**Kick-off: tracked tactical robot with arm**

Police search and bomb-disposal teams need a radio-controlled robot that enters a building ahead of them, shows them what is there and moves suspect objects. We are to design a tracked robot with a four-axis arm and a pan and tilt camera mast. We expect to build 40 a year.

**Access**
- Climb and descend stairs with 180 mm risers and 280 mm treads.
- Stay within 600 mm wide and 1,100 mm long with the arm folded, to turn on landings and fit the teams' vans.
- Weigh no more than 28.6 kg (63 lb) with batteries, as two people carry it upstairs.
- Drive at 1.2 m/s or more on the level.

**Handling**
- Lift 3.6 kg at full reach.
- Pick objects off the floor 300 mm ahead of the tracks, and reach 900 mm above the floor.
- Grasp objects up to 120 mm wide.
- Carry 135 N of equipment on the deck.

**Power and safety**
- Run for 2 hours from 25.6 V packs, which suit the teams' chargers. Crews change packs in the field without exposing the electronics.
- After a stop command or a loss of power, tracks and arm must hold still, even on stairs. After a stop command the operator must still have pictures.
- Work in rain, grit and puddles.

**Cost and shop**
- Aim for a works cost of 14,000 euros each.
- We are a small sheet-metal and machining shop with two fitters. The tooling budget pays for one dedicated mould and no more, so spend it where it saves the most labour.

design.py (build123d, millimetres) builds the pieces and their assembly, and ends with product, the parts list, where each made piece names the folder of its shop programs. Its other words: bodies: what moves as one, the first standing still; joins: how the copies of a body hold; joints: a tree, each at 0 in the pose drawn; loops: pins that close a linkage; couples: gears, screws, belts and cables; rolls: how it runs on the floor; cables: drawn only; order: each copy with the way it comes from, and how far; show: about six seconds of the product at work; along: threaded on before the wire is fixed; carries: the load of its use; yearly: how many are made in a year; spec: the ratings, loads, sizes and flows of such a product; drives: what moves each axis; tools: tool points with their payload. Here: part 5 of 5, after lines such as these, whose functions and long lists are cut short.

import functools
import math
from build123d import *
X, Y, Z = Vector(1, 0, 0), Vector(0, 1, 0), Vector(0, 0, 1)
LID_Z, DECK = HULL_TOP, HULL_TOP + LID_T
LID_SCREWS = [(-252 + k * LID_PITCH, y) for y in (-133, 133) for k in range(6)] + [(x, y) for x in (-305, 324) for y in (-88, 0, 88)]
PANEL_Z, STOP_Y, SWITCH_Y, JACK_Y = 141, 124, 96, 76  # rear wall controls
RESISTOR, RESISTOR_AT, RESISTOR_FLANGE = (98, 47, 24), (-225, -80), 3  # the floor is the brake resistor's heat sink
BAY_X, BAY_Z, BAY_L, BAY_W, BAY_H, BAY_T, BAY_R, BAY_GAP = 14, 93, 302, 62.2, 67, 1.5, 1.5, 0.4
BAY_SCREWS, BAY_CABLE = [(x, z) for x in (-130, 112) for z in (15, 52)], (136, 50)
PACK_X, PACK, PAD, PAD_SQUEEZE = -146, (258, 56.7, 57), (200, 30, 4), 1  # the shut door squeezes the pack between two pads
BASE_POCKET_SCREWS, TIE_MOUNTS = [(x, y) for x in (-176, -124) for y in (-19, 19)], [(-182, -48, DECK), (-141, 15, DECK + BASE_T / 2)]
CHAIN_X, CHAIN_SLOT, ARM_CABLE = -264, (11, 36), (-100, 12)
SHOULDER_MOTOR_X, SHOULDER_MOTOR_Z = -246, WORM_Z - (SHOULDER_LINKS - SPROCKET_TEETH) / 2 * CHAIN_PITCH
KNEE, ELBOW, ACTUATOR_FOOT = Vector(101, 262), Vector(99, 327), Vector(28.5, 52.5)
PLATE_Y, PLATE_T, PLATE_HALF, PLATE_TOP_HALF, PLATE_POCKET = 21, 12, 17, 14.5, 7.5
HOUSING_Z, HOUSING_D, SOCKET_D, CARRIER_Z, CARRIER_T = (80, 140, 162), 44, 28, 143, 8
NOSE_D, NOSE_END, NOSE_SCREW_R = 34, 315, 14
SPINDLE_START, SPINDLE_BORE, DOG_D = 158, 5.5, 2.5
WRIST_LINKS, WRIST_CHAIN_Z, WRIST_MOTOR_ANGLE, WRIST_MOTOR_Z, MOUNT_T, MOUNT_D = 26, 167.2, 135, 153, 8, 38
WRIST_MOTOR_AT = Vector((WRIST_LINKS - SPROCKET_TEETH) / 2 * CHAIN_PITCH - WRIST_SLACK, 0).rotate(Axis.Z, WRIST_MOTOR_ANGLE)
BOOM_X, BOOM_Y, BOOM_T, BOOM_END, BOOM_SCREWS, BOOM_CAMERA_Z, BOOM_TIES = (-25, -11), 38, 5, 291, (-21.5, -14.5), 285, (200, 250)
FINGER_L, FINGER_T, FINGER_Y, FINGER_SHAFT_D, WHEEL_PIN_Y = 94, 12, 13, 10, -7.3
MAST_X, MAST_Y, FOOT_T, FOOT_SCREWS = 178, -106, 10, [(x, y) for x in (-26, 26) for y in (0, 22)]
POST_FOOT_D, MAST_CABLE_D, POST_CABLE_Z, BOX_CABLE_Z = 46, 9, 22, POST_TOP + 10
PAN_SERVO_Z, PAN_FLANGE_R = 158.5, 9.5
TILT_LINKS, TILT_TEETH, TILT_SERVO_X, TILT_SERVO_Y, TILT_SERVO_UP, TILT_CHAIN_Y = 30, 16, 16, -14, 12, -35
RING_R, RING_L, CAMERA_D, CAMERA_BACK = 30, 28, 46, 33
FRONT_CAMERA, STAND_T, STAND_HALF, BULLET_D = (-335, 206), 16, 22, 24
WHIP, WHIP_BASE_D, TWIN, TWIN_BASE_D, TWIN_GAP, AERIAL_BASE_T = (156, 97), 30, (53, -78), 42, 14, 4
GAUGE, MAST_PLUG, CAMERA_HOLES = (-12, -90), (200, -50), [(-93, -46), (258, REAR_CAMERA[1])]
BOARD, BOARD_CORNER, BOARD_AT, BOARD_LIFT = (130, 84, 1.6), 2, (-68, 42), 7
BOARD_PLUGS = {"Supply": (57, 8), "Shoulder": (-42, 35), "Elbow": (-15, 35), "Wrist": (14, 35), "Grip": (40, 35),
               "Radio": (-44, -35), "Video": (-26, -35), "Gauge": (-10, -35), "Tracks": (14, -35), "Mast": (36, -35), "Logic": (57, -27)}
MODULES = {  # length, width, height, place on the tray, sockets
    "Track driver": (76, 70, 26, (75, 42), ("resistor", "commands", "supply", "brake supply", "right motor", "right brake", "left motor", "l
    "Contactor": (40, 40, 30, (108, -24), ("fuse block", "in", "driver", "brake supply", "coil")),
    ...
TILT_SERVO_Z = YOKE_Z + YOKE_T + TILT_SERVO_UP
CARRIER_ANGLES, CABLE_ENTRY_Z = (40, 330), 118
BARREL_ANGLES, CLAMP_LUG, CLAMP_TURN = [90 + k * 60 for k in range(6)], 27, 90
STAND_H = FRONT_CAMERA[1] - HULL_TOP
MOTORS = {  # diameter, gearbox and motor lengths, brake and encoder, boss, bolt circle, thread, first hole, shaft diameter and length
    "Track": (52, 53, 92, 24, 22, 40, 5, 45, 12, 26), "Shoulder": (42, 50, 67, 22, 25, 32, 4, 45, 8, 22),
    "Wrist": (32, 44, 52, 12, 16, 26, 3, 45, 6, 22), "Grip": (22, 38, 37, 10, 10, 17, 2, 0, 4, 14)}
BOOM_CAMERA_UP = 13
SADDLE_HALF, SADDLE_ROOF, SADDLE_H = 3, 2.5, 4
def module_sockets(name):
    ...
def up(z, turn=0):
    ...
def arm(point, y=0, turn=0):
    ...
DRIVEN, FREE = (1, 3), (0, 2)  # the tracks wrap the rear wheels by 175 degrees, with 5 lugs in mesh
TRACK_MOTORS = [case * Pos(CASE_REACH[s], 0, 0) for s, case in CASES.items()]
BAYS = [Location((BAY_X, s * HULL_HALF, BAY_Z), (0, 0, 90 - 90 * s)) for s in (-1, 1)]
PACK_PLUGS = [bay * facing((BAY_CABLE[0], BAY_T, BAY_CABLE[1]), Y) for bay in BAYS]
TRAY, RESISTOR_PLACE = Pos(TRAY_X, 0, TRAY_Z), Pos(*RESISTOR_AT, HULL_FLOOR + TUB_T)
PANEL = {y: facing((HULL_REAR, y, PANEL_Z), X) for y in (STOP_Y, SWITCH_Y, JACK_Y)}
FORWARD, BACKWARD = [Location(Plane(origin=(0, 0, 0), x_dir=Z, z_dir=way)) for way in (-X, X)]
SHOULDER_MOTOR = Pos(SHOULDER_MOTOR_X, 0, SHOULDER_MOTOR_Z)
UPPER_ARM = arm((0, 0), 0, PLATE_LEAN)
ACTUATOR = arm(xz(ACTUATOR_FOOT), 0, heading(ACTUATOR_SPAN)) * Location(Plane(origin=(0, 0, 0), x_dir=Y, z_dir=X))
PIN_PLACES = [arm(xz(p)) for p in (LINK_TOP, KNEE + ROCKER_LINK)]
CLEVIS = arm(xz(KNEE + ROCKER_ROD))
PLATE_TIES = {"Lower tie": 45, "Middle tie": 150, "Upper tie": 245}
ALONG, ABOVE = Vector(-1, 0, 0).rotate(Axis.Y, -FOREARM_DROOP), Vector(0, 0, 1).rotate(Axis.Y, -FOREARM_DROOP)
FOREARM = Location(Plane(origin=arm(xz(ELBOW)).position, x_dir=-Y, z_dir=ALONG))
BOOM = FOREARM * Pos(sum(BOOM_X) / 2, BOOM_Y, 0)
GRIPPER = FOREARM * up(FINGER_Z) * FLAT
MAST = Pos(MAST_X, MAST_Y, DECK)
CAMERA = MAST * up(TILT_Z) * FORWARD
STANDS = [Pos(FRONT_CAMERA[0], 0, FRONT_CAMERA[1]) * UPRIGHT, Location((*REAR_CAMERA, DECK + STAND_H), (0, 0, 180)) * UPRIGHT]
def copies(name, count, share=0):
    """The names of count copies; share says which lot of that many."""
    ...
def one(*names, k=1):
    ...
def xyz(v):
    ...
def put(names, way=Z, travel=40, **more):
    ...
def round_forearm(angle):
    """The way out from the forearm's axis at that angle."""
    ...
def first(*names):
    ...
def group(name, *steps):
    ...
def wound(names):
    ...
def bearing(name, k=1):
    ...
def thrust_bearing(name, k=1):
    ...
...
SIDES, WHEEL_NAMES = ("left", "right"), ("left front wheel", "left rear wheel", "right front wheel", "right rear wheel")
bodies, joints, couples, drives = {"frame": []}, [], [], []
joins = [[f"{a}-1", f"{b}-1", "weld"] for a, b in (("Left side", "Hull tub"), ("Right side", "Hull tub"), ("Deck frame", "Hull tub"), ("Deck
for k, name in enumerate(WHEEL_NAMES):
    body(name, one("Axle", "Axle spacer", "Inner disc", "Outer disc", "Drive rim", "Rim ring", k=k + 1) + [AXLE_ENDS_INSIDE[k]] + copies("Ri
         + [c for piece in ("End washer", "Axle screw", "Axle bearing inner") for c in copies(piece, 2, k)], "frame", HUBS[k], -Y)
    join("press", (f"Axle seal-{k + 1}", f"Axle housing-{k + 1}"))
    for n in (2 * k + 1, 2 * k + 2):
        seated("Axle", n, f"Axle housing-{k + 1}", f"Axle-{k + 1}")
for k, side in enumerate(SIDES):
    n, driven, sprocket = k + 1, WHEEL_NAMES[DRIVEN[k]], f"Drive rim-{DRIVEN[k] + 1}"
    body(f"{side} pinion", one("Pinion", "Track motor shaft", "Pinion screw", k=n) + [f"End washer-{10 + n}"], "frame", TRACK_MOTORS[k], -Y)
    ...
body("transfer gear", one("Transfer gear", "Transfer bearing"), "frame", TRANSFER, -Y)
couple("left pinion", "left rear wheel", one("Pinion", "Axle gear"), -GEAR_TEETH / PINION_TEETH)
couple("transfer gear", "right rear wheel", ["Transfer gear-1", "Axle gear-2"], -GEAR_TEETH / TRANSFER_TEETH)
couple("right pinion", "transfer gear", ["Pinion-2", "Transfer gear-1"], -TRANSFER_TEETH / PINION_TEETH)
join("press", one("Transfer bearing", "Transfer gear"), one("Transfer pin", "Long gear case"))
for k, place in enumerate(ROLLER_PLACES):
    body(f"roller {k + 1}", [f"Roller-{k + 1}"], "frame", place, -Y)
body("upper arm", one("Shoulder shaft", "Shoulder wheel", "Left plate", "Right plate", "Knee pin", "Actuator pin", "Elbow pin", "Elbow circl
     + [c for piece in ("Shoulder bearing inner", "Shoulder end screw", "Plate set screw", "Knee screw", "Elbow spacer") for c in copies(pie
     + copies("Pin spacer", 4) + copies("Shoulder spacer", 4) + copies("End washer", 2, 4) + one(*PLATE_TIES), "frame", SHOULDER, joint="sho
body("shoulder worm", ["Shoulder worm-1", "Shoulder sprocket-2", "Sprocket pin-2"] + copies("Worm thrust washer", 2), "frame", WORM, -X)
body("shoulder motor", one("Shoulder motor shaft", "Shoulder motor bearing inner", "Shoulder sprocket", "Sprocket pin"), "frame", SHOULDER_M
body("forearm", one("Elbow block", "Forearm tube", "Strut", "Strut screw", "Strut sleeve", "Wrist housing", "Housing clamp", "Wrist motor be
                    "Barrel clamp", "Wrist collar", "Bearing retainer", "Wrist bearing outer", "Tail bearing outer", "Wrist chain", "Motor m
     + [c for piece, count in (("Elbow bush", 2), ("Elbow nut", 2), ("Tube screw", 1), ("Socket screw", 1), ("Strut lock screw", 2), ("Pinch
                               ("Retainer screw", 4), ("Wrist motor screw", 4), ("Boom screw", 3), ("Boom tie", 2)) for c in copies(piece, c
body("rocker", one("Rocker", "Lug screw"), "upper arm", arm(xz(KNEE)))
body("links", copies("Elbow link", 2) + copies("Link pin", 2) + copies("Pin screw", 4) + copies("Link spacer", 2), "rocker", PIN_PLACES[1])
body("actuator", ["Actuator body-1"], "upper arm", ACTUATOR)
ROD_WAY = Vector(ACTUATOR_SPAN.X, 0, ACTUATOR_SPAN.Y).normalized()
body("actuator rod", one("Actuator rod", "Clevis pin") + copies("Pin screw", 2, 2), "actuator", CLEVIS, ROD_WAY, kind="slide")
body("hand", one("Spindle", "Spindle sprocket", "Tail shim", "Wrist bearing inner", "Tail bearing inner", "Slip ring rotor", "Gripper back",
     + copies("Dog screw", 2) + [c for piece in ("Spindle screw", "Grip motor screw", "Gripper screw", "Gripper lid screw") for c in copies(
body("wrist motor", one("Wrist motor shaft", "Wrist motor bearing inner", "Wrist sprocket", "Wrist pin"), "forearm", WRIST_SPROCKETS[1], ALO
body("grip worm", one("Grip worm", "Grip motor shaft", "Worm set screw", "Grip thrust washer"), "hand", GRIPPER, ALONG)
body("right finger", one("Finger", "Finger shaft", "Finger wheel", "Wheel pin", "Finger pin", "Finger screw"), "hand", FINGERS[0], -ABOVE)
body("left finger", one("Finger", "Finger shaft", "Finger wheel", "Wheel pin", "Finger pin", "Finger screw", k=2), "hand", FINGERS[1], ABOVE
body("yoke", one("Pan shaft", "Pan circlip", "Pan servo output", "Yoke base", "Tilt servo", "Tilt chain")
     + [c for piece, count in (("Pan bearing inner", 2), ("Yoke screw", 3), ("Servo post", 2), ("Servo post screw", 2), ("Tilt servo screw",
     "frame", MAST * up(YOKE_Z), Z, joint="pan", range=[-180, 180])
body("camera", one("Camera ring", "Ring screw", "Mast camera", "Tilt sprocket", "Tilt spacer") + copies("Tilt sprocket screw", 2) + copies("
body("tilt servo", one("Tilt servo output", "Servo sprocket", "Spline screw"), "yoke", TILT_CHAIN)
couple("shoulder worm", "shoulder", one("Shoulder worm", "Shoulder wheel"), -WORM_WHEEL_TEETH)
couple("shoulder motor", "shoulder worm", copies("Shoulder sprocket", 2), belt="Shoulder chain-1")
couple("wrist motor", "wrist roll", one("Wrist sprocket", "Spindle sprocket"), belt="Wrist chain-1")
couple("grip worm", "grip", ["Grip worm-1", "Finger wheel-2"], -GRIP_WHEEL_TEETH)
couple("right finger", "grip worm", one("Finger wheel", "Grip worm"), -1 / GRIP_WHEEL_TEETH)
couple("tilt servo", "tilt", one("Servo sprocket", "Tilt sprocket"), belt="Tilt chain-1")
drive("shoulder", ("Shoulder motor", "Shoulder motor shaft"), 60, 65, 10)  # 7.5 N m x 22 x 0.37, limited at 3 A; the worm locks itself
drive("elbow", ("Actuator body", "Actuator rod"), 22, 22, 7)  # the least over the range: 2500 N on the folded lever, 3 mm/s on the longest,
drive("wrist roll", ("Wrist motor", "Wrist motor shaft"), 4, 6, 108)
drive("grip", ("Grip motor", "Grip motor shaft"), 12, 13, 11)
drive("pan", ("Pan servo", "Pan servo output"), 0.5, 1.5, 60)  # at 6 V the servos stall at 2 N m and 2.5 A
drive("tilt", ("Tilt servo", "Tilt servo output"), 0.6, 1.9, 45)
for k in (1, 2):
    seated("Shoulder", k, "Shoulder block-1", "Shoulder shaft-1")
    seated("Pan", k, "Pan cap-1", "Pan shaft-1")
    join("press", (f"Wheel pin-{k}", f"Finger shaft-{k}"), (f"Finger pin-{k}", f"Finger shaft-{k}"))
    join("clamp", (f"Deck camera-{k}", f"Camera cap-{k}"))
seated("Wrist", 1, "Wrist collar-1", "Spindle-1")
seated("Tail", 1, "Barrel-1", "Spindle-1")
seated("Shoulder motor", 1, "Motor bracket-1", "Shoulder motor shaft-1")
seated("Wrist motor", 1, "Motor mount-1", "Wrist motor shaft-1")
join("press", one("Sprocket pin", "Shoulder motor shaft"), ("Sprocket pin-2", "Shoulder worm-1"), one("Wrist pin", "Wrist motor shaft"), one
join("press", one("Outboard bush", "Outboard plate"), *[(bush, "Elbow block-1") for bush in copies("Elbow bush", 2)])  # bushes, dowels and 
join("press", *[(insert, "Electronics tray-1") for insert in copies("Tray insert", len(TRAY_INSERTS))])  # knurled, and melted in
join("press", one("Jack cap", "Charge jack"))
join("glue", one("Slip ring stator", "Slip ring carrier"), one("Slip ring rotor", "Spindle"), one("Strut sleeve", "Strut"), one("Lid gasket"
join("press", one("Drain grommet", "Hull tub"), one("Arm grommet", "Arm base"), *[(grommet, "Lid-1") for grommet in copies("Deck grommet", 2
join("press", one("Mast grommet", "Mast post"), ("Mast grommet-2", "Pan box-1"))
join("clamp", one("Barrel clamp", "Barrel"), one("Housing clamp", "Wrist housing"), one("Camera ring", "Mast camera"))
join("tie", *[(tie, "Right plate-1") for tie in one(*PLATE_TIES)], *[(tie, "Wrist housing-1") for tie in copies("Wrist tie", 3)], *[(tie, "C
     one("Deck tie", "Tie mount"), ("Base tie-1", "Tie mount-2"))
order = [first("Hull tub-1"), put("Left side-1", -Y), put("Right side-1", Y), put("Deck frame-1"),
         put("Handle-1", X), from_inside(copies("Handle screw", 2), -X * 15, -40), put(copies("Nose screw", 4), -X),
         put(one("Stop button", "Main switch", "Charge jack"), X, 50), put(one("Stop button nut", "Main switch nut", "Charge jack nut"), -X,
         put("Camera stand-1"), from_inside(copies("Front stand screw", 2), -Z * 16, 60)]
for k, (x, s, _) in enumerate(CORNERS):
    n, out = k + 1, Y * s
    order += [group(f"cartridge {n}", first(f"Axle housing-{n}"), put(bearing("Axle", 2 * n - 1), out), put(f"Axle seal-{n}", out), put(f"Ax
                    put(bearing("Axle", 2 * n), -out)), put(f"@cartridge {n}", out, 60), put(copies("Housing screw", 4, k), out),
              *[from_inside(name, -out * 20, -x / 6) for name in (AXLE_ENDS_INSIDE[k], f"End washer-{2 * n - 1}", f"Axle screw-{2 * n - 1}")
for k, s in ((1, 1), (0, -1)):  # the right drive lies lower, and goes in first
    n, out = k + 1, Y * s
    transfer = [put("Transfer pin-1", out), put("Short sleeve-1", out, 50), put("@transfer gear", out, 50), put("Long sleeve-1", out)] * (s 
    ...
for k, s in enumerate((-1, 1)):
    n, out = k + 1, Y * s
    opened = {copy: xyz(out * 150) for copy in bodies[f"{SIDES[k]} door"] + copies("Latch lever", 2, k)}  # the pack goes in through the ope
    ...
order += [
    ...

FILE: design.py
    put("Electronics cover-1", Z, 50), put(copies("Cover screw", 4)),  # once the leads are plugged in
    group("outboard", first("Outboard plate-1"), put("Outboard bush-1", -X)),
    group("worm", first("Shoulder worm-1"), *[step for k, way in ((1, -X), (2, X)) for step in (put(thrust_bearing("Worm", k), way, 50), put(f"Worm bush-{k}", way, 50))]),
    group("shoulder", first("Shoulder block-1"), put("@worm", X, 100), put("Worm cover-1", X), put(copies("Worm cover screw", 2), X),
          put("Shoulder wheel-1", Z, 60), put("Shoulder shaft-1", -Y, 70),
          *[step for k, way in ((1, -Y), (2, Y)) for step in (put(f"Shoulder spacer-{k}", way), put(bearing("Shoulder", k), way), put(f"Shoulder spacer-{k + 2}", way))],
          put("Shoulder cap-1"), put(copies("Cap screw", 2)), put("Shoulder sprocket-2", -X), put("Sprocket pin-2", Z, 20),
          put("Arm base-1", -Z), put(copies("Block screw", 4), -Z), put("@outboard", -X), put(copies("Outboard screw", 3), -X)),
    group("shoulder motor", first("Motor bracket-1"), put(bearing("Shoulder motor"), X), put(one("Shoulder motor", "Shoulder motor shaft"), X), put(copies("Shoulder motor screw", 4), -X), put("Shoulder sprocket-1", -X),
          put("Sprocket pin-1"), put("Chain shim-1"), put("Backing plate-1"), put(copies("Motor bracket screw", 2))),
    # An anvil tube through the cap's bore backs the upper bearing's inner ring as the shaft goes in; the lower bearing follows, pushed on both rings.
    group("pan", first("Pan cap-1"), put(bearing("Pan")), put("Pan shaft-1"), put(bearing("Pan", 2), -Z), put("Pan circlip-1", -Z), put(copies("Servo spacer", 4), -Z),
          put(one("Pan servo", "Pan servo output"), -Z), put(copies("Pan servo screw", 4), -Z)),
    group("yoke", first("Yoke base-1"), put(copies("Servo post", 2)), put(copies("Servo post screw", 2), -Z)),
    group("camera", first("Camera ring-1"), put("Tilt sprocket-1", -Y), put(copies("Tilt sprocket screw", 2), -Y), put("Mast camera-1", -X, 70), put("Ring screw-1", -Y)),
    group("mast", first("Mast post-1"), put("Mast foot-1", -Z), put(copies("Mast screw", 3), -Z), put("Pan box-1"), put(copies("Box screw", 4), Z, 70), put("Mast grommet-1", Y), put("Mast grommet-2", X), put("@pan", Z, 70), put(copies("Pan cap screw", 6)),
          put("@yoke"), put(copies("Yoke screw", 3)), put(one("Tilt servo", "Tilt servo output"), -Y, 70), put(copies("Tilt servo screw", 4), -Y),
          put("Servo sprocket-1", -Y), put("Spline screw-1", -Y), put("Yoke arm-2", Y), put(copies("Yoke arm screw", 2, 1), Y),
          put("Tilt spacer-1", -Y), put("@camera", -Y), put("Tilt pivot-2", Y), wound(["Tilt chain-1"]), put("Yoke arm-1", -Y), put(copies("Yoke arm screw", 2), -Y), put("Tilt pivot-1", -Y)),
    group("deck", first("Lid-1"), put("@shoulder"), put("@shoulder motor", -Z), put(copies("Base screw", 6) + copies("Pocket screw", 4) + copies("Tie mount", 2)), wound(["Shoulder chain-1"]),
          put("Chain cup-1", -X), put(copies("Cup screw", 2), -X), put("@mast"), put(copies("Foot screw", 4), -Z),
          put(one("Arm rest", "Whip base", "Twin base", "Battery gauge", "Mast plug") + ["Camera stand-2"]),
          put(copies("Rest screw", 2) + copies("Deck screw", 10) + copies("Rear stand screw", 2) + ["Mast plug nut-1"], -Z), put(copies("Deck grommet", 2) + ["Arm grommet-1"] + copies("Rest bumper", 2) + copies("Control aerial", 2) + ["Video aerial-1"])),
    put("Lid gasket-1"), put("@deck", Z, 110), put([screw for screw in copies("Lid screw", len(LID_SCREWS)) if screw != "Lid screw-5"]),
    {"put": ["Lid screw-5"], "path": [[0, 0, 70], [0, -70, 0], [0, 0, 250]]},
    put(copies("Deck camera", 2)), put(copies("Camera cap", 2)), put(copies("Camera cap screw", 4)),
    group("grip motor", first("Gripper back-1"), put(one("Grip motor", "Grip motor shaft"), -ALONG), put(copies("Grip motor screw", 4), ALONG), put("Worm washer-1", ALONG), put("Grip worm-1", ALONG), put("Worm set screw-1", -Y)),
    *[group(f"finger shaft {k}", first(f"Finger shaft-{k}"), put(f"Finger wheel-{k}", -ABOVE), put(f"Wheel pin-{k}", -Y)) for k in (1, 2)],
    group("gripper case", first("Gripper case-1"), put("Grip bush-1", -ALONG, 50), put(thrust_bearing("Grip"), -ALONG, 50), put("@finger shaft 1", ABOVE), put("@finger shaft 2", ABOVE),
          put("Gripper lid-1", ABOVE), put(copies("Gripper lid screw", 4), ABOVE)),
    group("housing", first("Wrist housing-1"), put("Slip ring carrier-1", ALONG), put(one("Slip ring stator", "Slip ring rotor"), ALONG),
          *[put(f"Carrier screw-{k + 1}", round_forearm(a)) for k, a in enumerate(CARRIER_ANGLES)]),
    group("wrist motor", first("Motor mount-1"), put(bearing("Wrist motor"), ALONG), put(one("Wrist motor", "Wrist motor shaft"), -ALONG), put(copies("Wrist motor screw", 4), ALONG), put("Wrist sprocket-1", ALONG),
          put(one("Wrist pin", "Mount screw"), round_forearm(WRIST_MOTOR_ANGLE))),
    group("forearm", first("Barrel-1"), put("Barrel clamp-1", ALONG, 100), put("Pinch screw-2", ABOVE), put(bearing("Tail"), -ALONG), put("Wrist collar-1", ALONG),
          *[put(f"Barrel screw-{k + 1}", round_forearm(a)) for k, a in enumerate(BARREL_ANGLES)],
          put(bearing("Wrist"), ALONG), put("Spindle-1", ALONG, 140), put("Bearing retainer-1", ALONG, 50), put(copies("Retainer screw", 4), ALONG),
          put("Tail shim-1", -ALONG), put("Spindle sprocket-1", -ALONG), put("Dog screw-1", round_forearm(WRIST_MOTOR_ANGLE)), put("Dog screw-2", -round_forearm(WRIST_MOTOR_ANGLE)),
          put("@grip motor", ALONG, 90), put(copies("Spindle screw", 4), ALONG), put("@gripper case", ALONG, 42, lead=round(math.pi, 4), at=xyz(GRIPPER)), put(copies("Gripper screw", 4), -ALONG, 12),
          put(copies("Finger", 2), ABOVE), put(one("Finger pin", "Finger screw"), Y), put(one("Finger pin", "Finger screw", k=2), -Y),
          put(copies("Wrist post", 3), -ALONG), put("@housing", -ALONG), put(copies("Post screw", 3), -ALONG, 45), put("Housing clamp-1", -ALONG, 60), put("Pinch screw-1", round_forearm(50)),
          put("@wrist motor", ABOVE + Y * 0.6), put("Strut-1", -ALONG, 60), put(copies("Strut lock screw", 2), ABOVE), put("Clamp screw-1", -Y), put("Strut sleeve-1", -ALONG, 150), wound(["Wrist chain-1"]),
          put("Camera boom-1", ABOVE), put(copies("Boom screw", 2), ABOVE), put("Boom camera-1", ABOVE), put("Boom screw-3", -ABOVE, 11),
          put("Forearm tube-1", -ALONG), put("Elbow block-1", -ALONG), put("Elbow bush-1", -Y), put("Elbow bush-2", Y),
          put(one("Tube screw", "Socket screw", "Strut screw"), -Y), put(copies("Elbow nut", 2), Y), wound(copies("Wrist tie", 3) + copies("Boom tie", 2))),
    put("Right plate-1", Y), put("End washer-10", Y), put("Shoulder end screw-2", Y), put(one("Knee pin", "Actuator pin"), -Y), put("Knee screw-2", Y), put(["Pin spacer-2", "Pin spacer-4"], -Y, 60),
    group("linkage", first("Rocker-1"), put("Lug screw-1", -Y), put(one("Actuator body", "Actuator rod"), -ROD_WAY), put("Clevis pin-1", -Y), put("Pin screw-5", -Y), put("Pin screw-6", Y)),
    put("@linkage", -Y, 60), put(["Pin spacer-1", "Pin spacer-3"], -Y), put("Left plate-1", -Y), put("End washer-9", -Y), put(one("Shoulder end screw", "Knee screw"), -Y),
    put(copies("Plate set screw", 2), Vector(-KNEE.Y, 0, KNEE.X).normalized(), 14),
    put("@forearm", Z, 60), put(copies("Elbow spacer", 2), Z - X, 25), put("Elbow pin-1", -Y, 80), put("Elbow circlip-1", Y),
    put(copies("Link pin", 2), -Y), put("Link spacer-1", -Y), put("Link spacer-2", Y), put("Elbow link-1", -Y), put("Elbow link-2", Y), put(["Pin screw-1", "Pin screw-3"], -Y), put(["Pin screw-2", "Pin screw-4"], Y),
    wound(one(*PLATE_TIES, "Deck tie", "Base tie"))]

# ---------------------------------------------------------------- electrics
# 25.6 V pack rail: two LiFePO4 packs, 30 A each. Each has a sealed plug, a 25 A fuse and an input of the ideal-diode combiner of its own; the charge jack feeds the combiner's charge input (5 A).
# Each cable holds both poles: flat twins of 2 x 4 mm2 from the packs to the track driver, 2 x 1.5 mm2 to the track motors, the brake resistor and the arm board.
# The arm's 3 mm cables hold two ETFE cores of 0.25 mm2 (0.9 across) for the motor and four of 0.08 mm2 (0.6 across) for its sensor, in a 0.3 jacket.
# Control rail, 5 A fuse, through the main switch: to the arm board's logic plug J11, and through the stop button's two NC contacts to the contactor's coil and the brakes' supply.
# So a stop drops every drive and sets the brakes, while controller, encoders, radio and cameras stay on.
# 25.6 V drive rail, 50 A, behind the contactor: the track driver, the arm board's bridges (J1, 10 A fuse) and the servo converter (5 A fuse).
# Braking current can't pass the combiner: at 30 V the track driver's chopper switches it into the brake resistor, 230 W at most and 150 W steady.
# 12 V rail, 2 A, from the logic plug: video transmitter and, through it, the four cameras. 5 V rail, 2 A, likewise: controller, receiver, encoders, 0.4 A in all.
# 6 V rail, 8 A, from the servo converter: the pan and tilt servos alone, 2.5 A each at stall, through the mast plug; their signals come from J10.
# Track motors: track driver, which takes serial commands from J9, limits each to 14 A and cuts back by its thermistor. Brake, encoder and thermistor share a second cable to each.
# Shoulder motor (3 A peak) and absolute encoder: U1, J2. Elbow actuator (2 A) and potentiometer: U2, J3. Wrist motor (1.5 A) and encoder: U3, J4.
# Grip motor (0.8 A) and two-channel encoder: U4, J5, through the slip ring. The worms and the actuator hold without brakes.
# Receiver: J6, with failsafe. Video transmitter and its camera switch: J7. Battery gauge: J8, behind a resettable fuse of 0.1 A.
# Plugs of unlike pin-out can't be swapped: J1 is a JST VH 2; J2, J4 and J5 XH 6; J3 XH 5; J7 XH 4; J6 XH 3; J11 XH 2; J9 PH 4; J10 PH 3; J8 PH 2.
# Shoulder and elbow know their angles at switch-on; wrist and grip are steered by eye and keep their counts in memory. Each lead to the lid has a loop, so that the lid lifts far enough to unplug it.
cables = []


def cable(d, *runs, loop=False):
    """A cable along corner points, bent to a little over three diameters or hanging in a loop; runs are a body's name, then its points."""
    corners = []
    for item in runs:
        if isinstance(item, str):
            owner = item
        else:
            corners.append((owner, item.position if isinstance(item, Location) else Vector(item)))
    ways = [(b - a).normalized() for (_, a), (_, b) in zip(corners, corners[1:])]
    through = [[corners[0][0], xyz(corners[0][1]), xyz(ways[0])]]
    lengths = [(b - a).length for (_, a), (_, b) in zip(corners, corners[1:])]
    for (owner, corner), before, after, *legs in zip(corners[1:], ways, ways[1:], lengths, lengths[1:]):
        turn = before.get_angle(after)
        reach = max(3.1 * d * math.tan(math.radians(turn / 2)), 0.45 * min(legs) if (loop or owner == "forearm" and max(legs) < 40) and turn < 60 else 1.5)
        through += [[owner, xyz(corner - before * reach), xyz(before)], [owner, xyz(corner + after * reach), xyz(after)]]
    cables.append({"d": d, "finish": "black rubber", "through": through + [[corners[-1][0], xyz(corners[-1][1]), xyz(ways[-1])]]})


def socket(name, z):
    """A module's socket (module, socket) or a plug on the arm board, and the corner above it at height z."""
    at = (TRAY * (Pos(*BOARD_AT) * Pos(*BOARD_PLUGS[name], BOARD_LIFT + BOARD[2]) if name in BOARD_PLUGS else Pos(MODULES[name[0]][3]) * Pos(module_sockets(name[0])[name[1]]))).position
    return [at, Vector(at.X, at.Y, z)]


def patch(d, z, a, b):
    cable(d, "frame", *socket(a, z), *socket(b, z)[::-1])


def within(frame, *points):
    return [frame * Pos(p) for p in points]


def to_lid(name, z, front, at, over):
    """From a socket out at the front of the electronics cover, and back over it at height over, to below a place on the lid."""
    return [*socket(name, z), (*front, z), (*front, over), (*at, over)]


def motor_tail(k, off):
    """The rear end of a track motor, off its middle in x, and a corner behind it."""
    end = (TRACK_MOTORS[k] * up(-sum(MOTORS["Track"][1:4]))).position + X * off
    return [end + Y * (23 + off if k == 0 else -22 - off), end]


for bay in BAYS:
    x, z = BAY_CABLE
    cable(5.5, "frame", *within(bay, (PACK_X + PACK[0], 51, 12), (x, 51, 12), (x, 51, z), (x, BAY_T + 32, z)))
cable(5.5, "frame", *within(PACK_PLUGS[0], (0, 0, -12), (0, 0, -42)), (-100, -74, 126), *socket(("Fuse block", "left in"), 126)[::-1])
cable(5.5, "frame", *within(PACK_PLUGS[1], (0, 0, -12), (0, 0, -31)), (177, 110, 125), (177, -40, 127), (45, -40, 127), *socket(("Fuse block", "right in"), 127)[::-1])
patch(5.5, 119, ("Fuse block", "left out"), ("Pack combiner", "left"))
patch(5.5, 112, ("Fuse block", "right out"), ("Pack combiner", "right"))
patch(3, 104, ("Pack combiner", "control"), ("Fuse block", "control in"))
patch(5.5, 121.5, ("Pack combiner", "out"), ("Contactor", "in"))
patch(5.5, 122, ("Contactor", "driver"), ("Track driver", "supply"))
patch(3, 116, ("Contactor", "brake supply"), ("Track driver", "brake supply"))
patch(4, 117, ("Contactor", "fuse block"), ("Fuse block", "rail in"))
patch(4, 112, ("Fuse block", "arm board"), "Supply")
patch(3, 104, ("Fuse block", "servos"), ("Servo converter", "supply"))
patch(3, 99, "Mast", ("Servo converter", "signals"))
patch(3, 116, "Tracks", ("Track driver", "commands"))
patch(3, 103, ("Receiver", "board"), "Radio")
patch(3, 107, "Video", ("Video transmitter", "board"))
cable(4, "frame", *socket(("Track driver", "resistor"), 131), (-70, -24, 131), (-125, -32, 128), (-130, RESISTOR_AT[1], 83), RESISTOR_PLACE * Pos(RESISTOR[0] / 2, 0, RESISTOR[2] / 2))
for d, lead, off, z in ((5, "motor", -5, 117), (3.5, "brake", 5, 112)):
    cable(d, "frame", *socket(("Track driver", f"left {lead}"), z), (185, 80 + off, z), (206, 82 + off, 139), (256 + off, 88 + off, 139), *motor_tail(0, off))
    cable(d, "frame", *socket(("Track driver", f"right {lead}"), z), (188 - off, 20, z), (188 - off, -89 - off, z), *motor_tail(1, off))
cable(3, "frame", *socket(("Pack combiner", "charge"), 104), (198, -50, 104), (198, 0, 104), (198, 45, 146), (250, JACK_Y, 146), (305, JACK_Y, PANEL_Z), PANEL[JACK_Y] * up(-14))
cable(3, "frame", *socket(("Fuse block", "control out"), 108), (70, -10, 110), (100, 0, 129), (168, 40, 130), (186, 60, 141), (204, SWITCH_Y - 3, PANEL_Z), PANEL[SWITCH_Y] * Pos(0, 3, -18))
cable(3, "frame", *socket("Logic", 126), (172, 60, 131), (204, SWITCH_Y, PANEL_Z + 3.5), PANEL[SWITCH_Y] * Pos(3.5, 0, -18))
cable(3, "frame", PANEL[SWITCH_Y] * Pos(0, -3, -18), (300, SWITCH_Y + 3, PANEL_Z), (300, STOP_Y - 4, PANEL_Z), PANEL[STOP_Y] * Pos(0, 4, -28))
cable(3, "frame", *socket(("Contactor", "coil"), 116), (203, 10, 124), (203, 30, 152), (203, STOP_Y + 4, 152), (250, STOP_Y + 4, PANEL_Z), PANEL[STOP_Y] * Pos(0, -4, -28))
for name, s in (("front aerial", -1), ("rear aerial", 1)):
    at = (TWIN[0] + s * TWIN_GAP / 2, TWIN[1])
    cable(2, "frame", *to_lid(("Receiver", name), 98 + 2 * s, (-150, -27 - 2 * s), at, 160 - 2 * s), (*at, DECK + AERIAL_BASE_T - 7))
cable(2.5, "frame", *to_lid(("Video transmitter", "aerial"), 113, (-160, -56), WHIP, 140), (*WHIP, DECK + AERIAL_BASE_T - 7))
cable(2.5, "frame", *to_lid("Gauge", 110, (-150, -42), GAUGE, 154), (*GAUGE, DECK))
cable(3, "frame", *to_lid(("Video transmitter", "rear"), 109, (-168, -52), CAMERA_HOLES[1], 143), (*CAMERA_HOLES[1], DECK + STAND_H), STANDS[1] * up(-18))
for name, s, front in ((("Video transmitter", "mast"), -1, (-150, -62)), (("Servo converter", "mast"), 1, (-158, -38))):
    at = (MAST_PLUG[0], MAST_PLUG[1] + 3 * s)
    cable(3, "frame", *to_lid(name, 111 + 6 * s, front, at, 148 + 2 * s), (*at, DECK - 12))
TIED_X, TIED_Y, TIED_Z = TIE_MOUNTS[0][0], TIE_MOUNTS[0][1], DECK + SADDLE_H + 1.6
cable(3, "frame", *to_lid(("Video transmitter", "front"), 101, (-180, -70), CAMERA_HOLES[0], 151), (*CAMERA_HOLES[0], DECK + 12), (-125, TIED_Y, TIED_Z), (TIED_X - 15, TIED_Y, TIED_Z),
      (-230, -45, DECK + 1.6), (-284, -45, DECK + 1.6), (-300, -26, DECK + 12), (-302, 0, FRONT_CAMERA[1]), STANDS[0] * up(-18))
cable(4, "frame", *socket("Shoulder", 108), (-175, 77, 100), (-175, -2, 98), (-93, -2, 104), (-93, -2, SHOULDER_MOTOR_Z), SHOULDER_MOTOR * FORWARD * Pos(0, -2, -sum(MOTORS["Shoulder"][1:4])))


def up_the_mast(x):
    return within(Pos(MAST_X + x, MAST_Y, DECK), (MAST_PLUG[0] - MAST_X, MAST_PLUG[1] - MAST_Y, 32), (MAST_PLUG[0] - MAST_X, MAST_PLUG[1] - MAST_Y, 45 + x), (-12, 60 - x, 45 + x), (-16, 54, POST_CABLE_Z), (0, 36, POST_CABLE_Z), (0, 0, POST_CABLE_Z))


cable(3, "frame", *up_the_mast(-1.6), MAST * Pos(-1.6, 0, PAN_SERVO_Z - 26.7))
CAMERA_LEAD_Y, CAMERA_LEAD_Z = 17, 0.8 - CAMERA_BACK  # the leads leave beside the tilt servo, and pass it as the camera looks up
cable(3, "frame", *up_the_mast(1.6), *within(MAST, (1.6, 0, BOX_CABLE_Z - 2), (36, 0, BOX_CABLE_Z), (75, -6, 108), (97, -6, 110), (125, -6, 126), (157, -6, 153), (159, -6, 182), (136, -6, 212), (97, -2, 243)),
      "camera", *within(CAMERA, (0, CAMERA_LEAD_Y, -58), (0, CAMERA_LEAD_Y, CAMERA_LEAD_Z)), loop=True)
cable(2, "camera", *within(CAMERA, (-4, CAMERA_LEAD_Y, CAMERA_LEAD_Z + 0.2), (-4, CAMERA_LEAD_Y, -44)), "yoke", *within(MAST, (46, 8, TILT_SERVO_Z), (TILT_SERVO_X + 10.1, 8, TILT_SERVO_Z)))


def up_the_arm(a, b, top):
    """A loop in the hull, through the deck, past the shoulder's end and along the right plate, a and b off the harness's middle."""
    x, y, low, lane = ARM_CABLE[0] + a, ARM_CABLE[1] + b, 116 + 2 * b - a, -PLATE_Y - PLATE_T - 4.2 - b
    tied = Vector(TIE_MOUNTS[1]) + (0, b, SADDLE_H + 4.2 + a)
    return [(-200 - a, 80 + a, low), (-200 - a, 32 - a, low), (x, y, low), (x, y, 192 + a), tied + X * 14, tied - X * 9, (-180, 48 + b, 185 + a), (-238 - a, 48 + b, 180 + a), *within(UPPER_ARM, (-22, a, lane - 9)),
            "upper arm", *within(UPPER_ARM, (36, a, lane), (top, a, lane))]


def past_the_elbow(a, b):
    return [*up_the_arm(a, b, KNEE.length - 10), arm((ELBOW.X - a, ELBOW.Y - 32), PLATE_Y + PLATE_T + 7 + b), "forearm"]


LOW_ARCH, HIGH_ARCH = [(-36, 34, -24), (-31, 48, -9), (-31, 48, 9)], [(-39, 36, -27), (-33, 52, -23), (-30, 63, -12), (-30, 60, 3), (-28, 47, 16), (-20, 29, 32)]
cable(3, "frame", *socket("Elbow", 114), *up_the_arm(-1.6, -1.6, 56), "actuator", *within(ACTUATOR, (-32, -36, 34), (-32, 0, 34), (-16, 0, 34)))
cable(3, "frame", *socket("Wrist", 119), *past_the_elbow(1.6, -1.6), *within(FOREARM, *LOW_ARCH, WRIST_MOTOR_AT + Z * 30, WRIST_MOTOR_AT + Z * (WRIST_MOTOR_Z - sum(MOTORS["Wrist"][1:4]))))
cable(3, "frame", *socket("Grip", 124), *past_the_elbow(-1.6, 1.6), *within(FOREARM, *HIGH_ARCH, (-10, 18, 52), (0, 18, 80), (0, 18, CABLE_ENTRY_Z - 1), (0, 0, CABLE_ENTRY_Z + 2), (0, 0, CARRIER_Z - 10)))
cable(2.5, "hand", *within(FOREARM, (0, 0, SPINDLE_START + 5), (0, 0, NOSE_END - sum(MOTORS["Grip"][1:4]))))
cable(3, "frame", *socket(("Video transmitter", "boom"), 121), *past_the_elbow(1.6, 1.6),
      *within(FOREARM, *[(x - 3, y + 1, z) for x, y, z in LOW_ARCH], (-18, 44, 36), (-12, 47, 60), (-12, 48, 130), (-13, 52, 150), (-15, 52, 183)),
      *within(BOOM, (0, BOOM_T + 1.6, 195), (0, BOOM_T + 1.6, 256), (0, BOOM_T + BOOM_CAMERA_UP, 266), (0, BOOM_T + BOOM_CAMERA_UP, BOOM_CAMERA_Z - 11)))

product = {
    "name": "Tracked tactical robot with arm", "yearly": 40, "pieces": pieces, "bodies": bodies, "joins": joins, "joints": joints, "couples": couples, "drives": drives, "order": order, "cables": cables,
    "loops": [{"between": ["links", "forearm"], "at": xyz(PIN_PLACES[0]), "axis": [0, 1, 0]}, {"between": ["actuator rod", "rocker"], "at": xyz(CLEVIS), "axis": [0, 1, 0]}],
    "rolls": {"along": [-1, 0, 0], "wheels": [[WHEEL_NAMES[k], f"Drive rim-{k + 1}"] for k in DRIVEN]},  # it runs on the tracks that these rims drive
    "tools": [{"on": "Gripper case-1", "at": xyz(GRIPPER * Pos(50, 0, FINGER_Y + FINGER_T / 2)), "payload_kg": 3.6}],
    "carries": [{"on": ["Lid-1"], "newtons": 135}],
    "show": [{"move": {"roll": 250, "pan": 50, "grip": 30}, "seconds": 1.5}, {"move": {"shoulder": -70, "elbow": 45, "tilt": -15, "pan": -20}, "seconds": 1.5},
             {"move": {"grip": -10}, "seconds": 0.7}, {"move": {"shoulder": -15, "elbow": 80, "wrist roll": 180, "tilt": 45}, "seconds": 1.5},
             {"move": {"roll": 0, "shoulder": 0, "elbow": 0, "wrist roll": 360, "grip": 0, "pan": 0, "tilt": 0}, "seconds": 1.5}],
    "spec": {"size": [959, 508, None], "grams": 28600, "volts": 25.6, "run_hours": 2}}
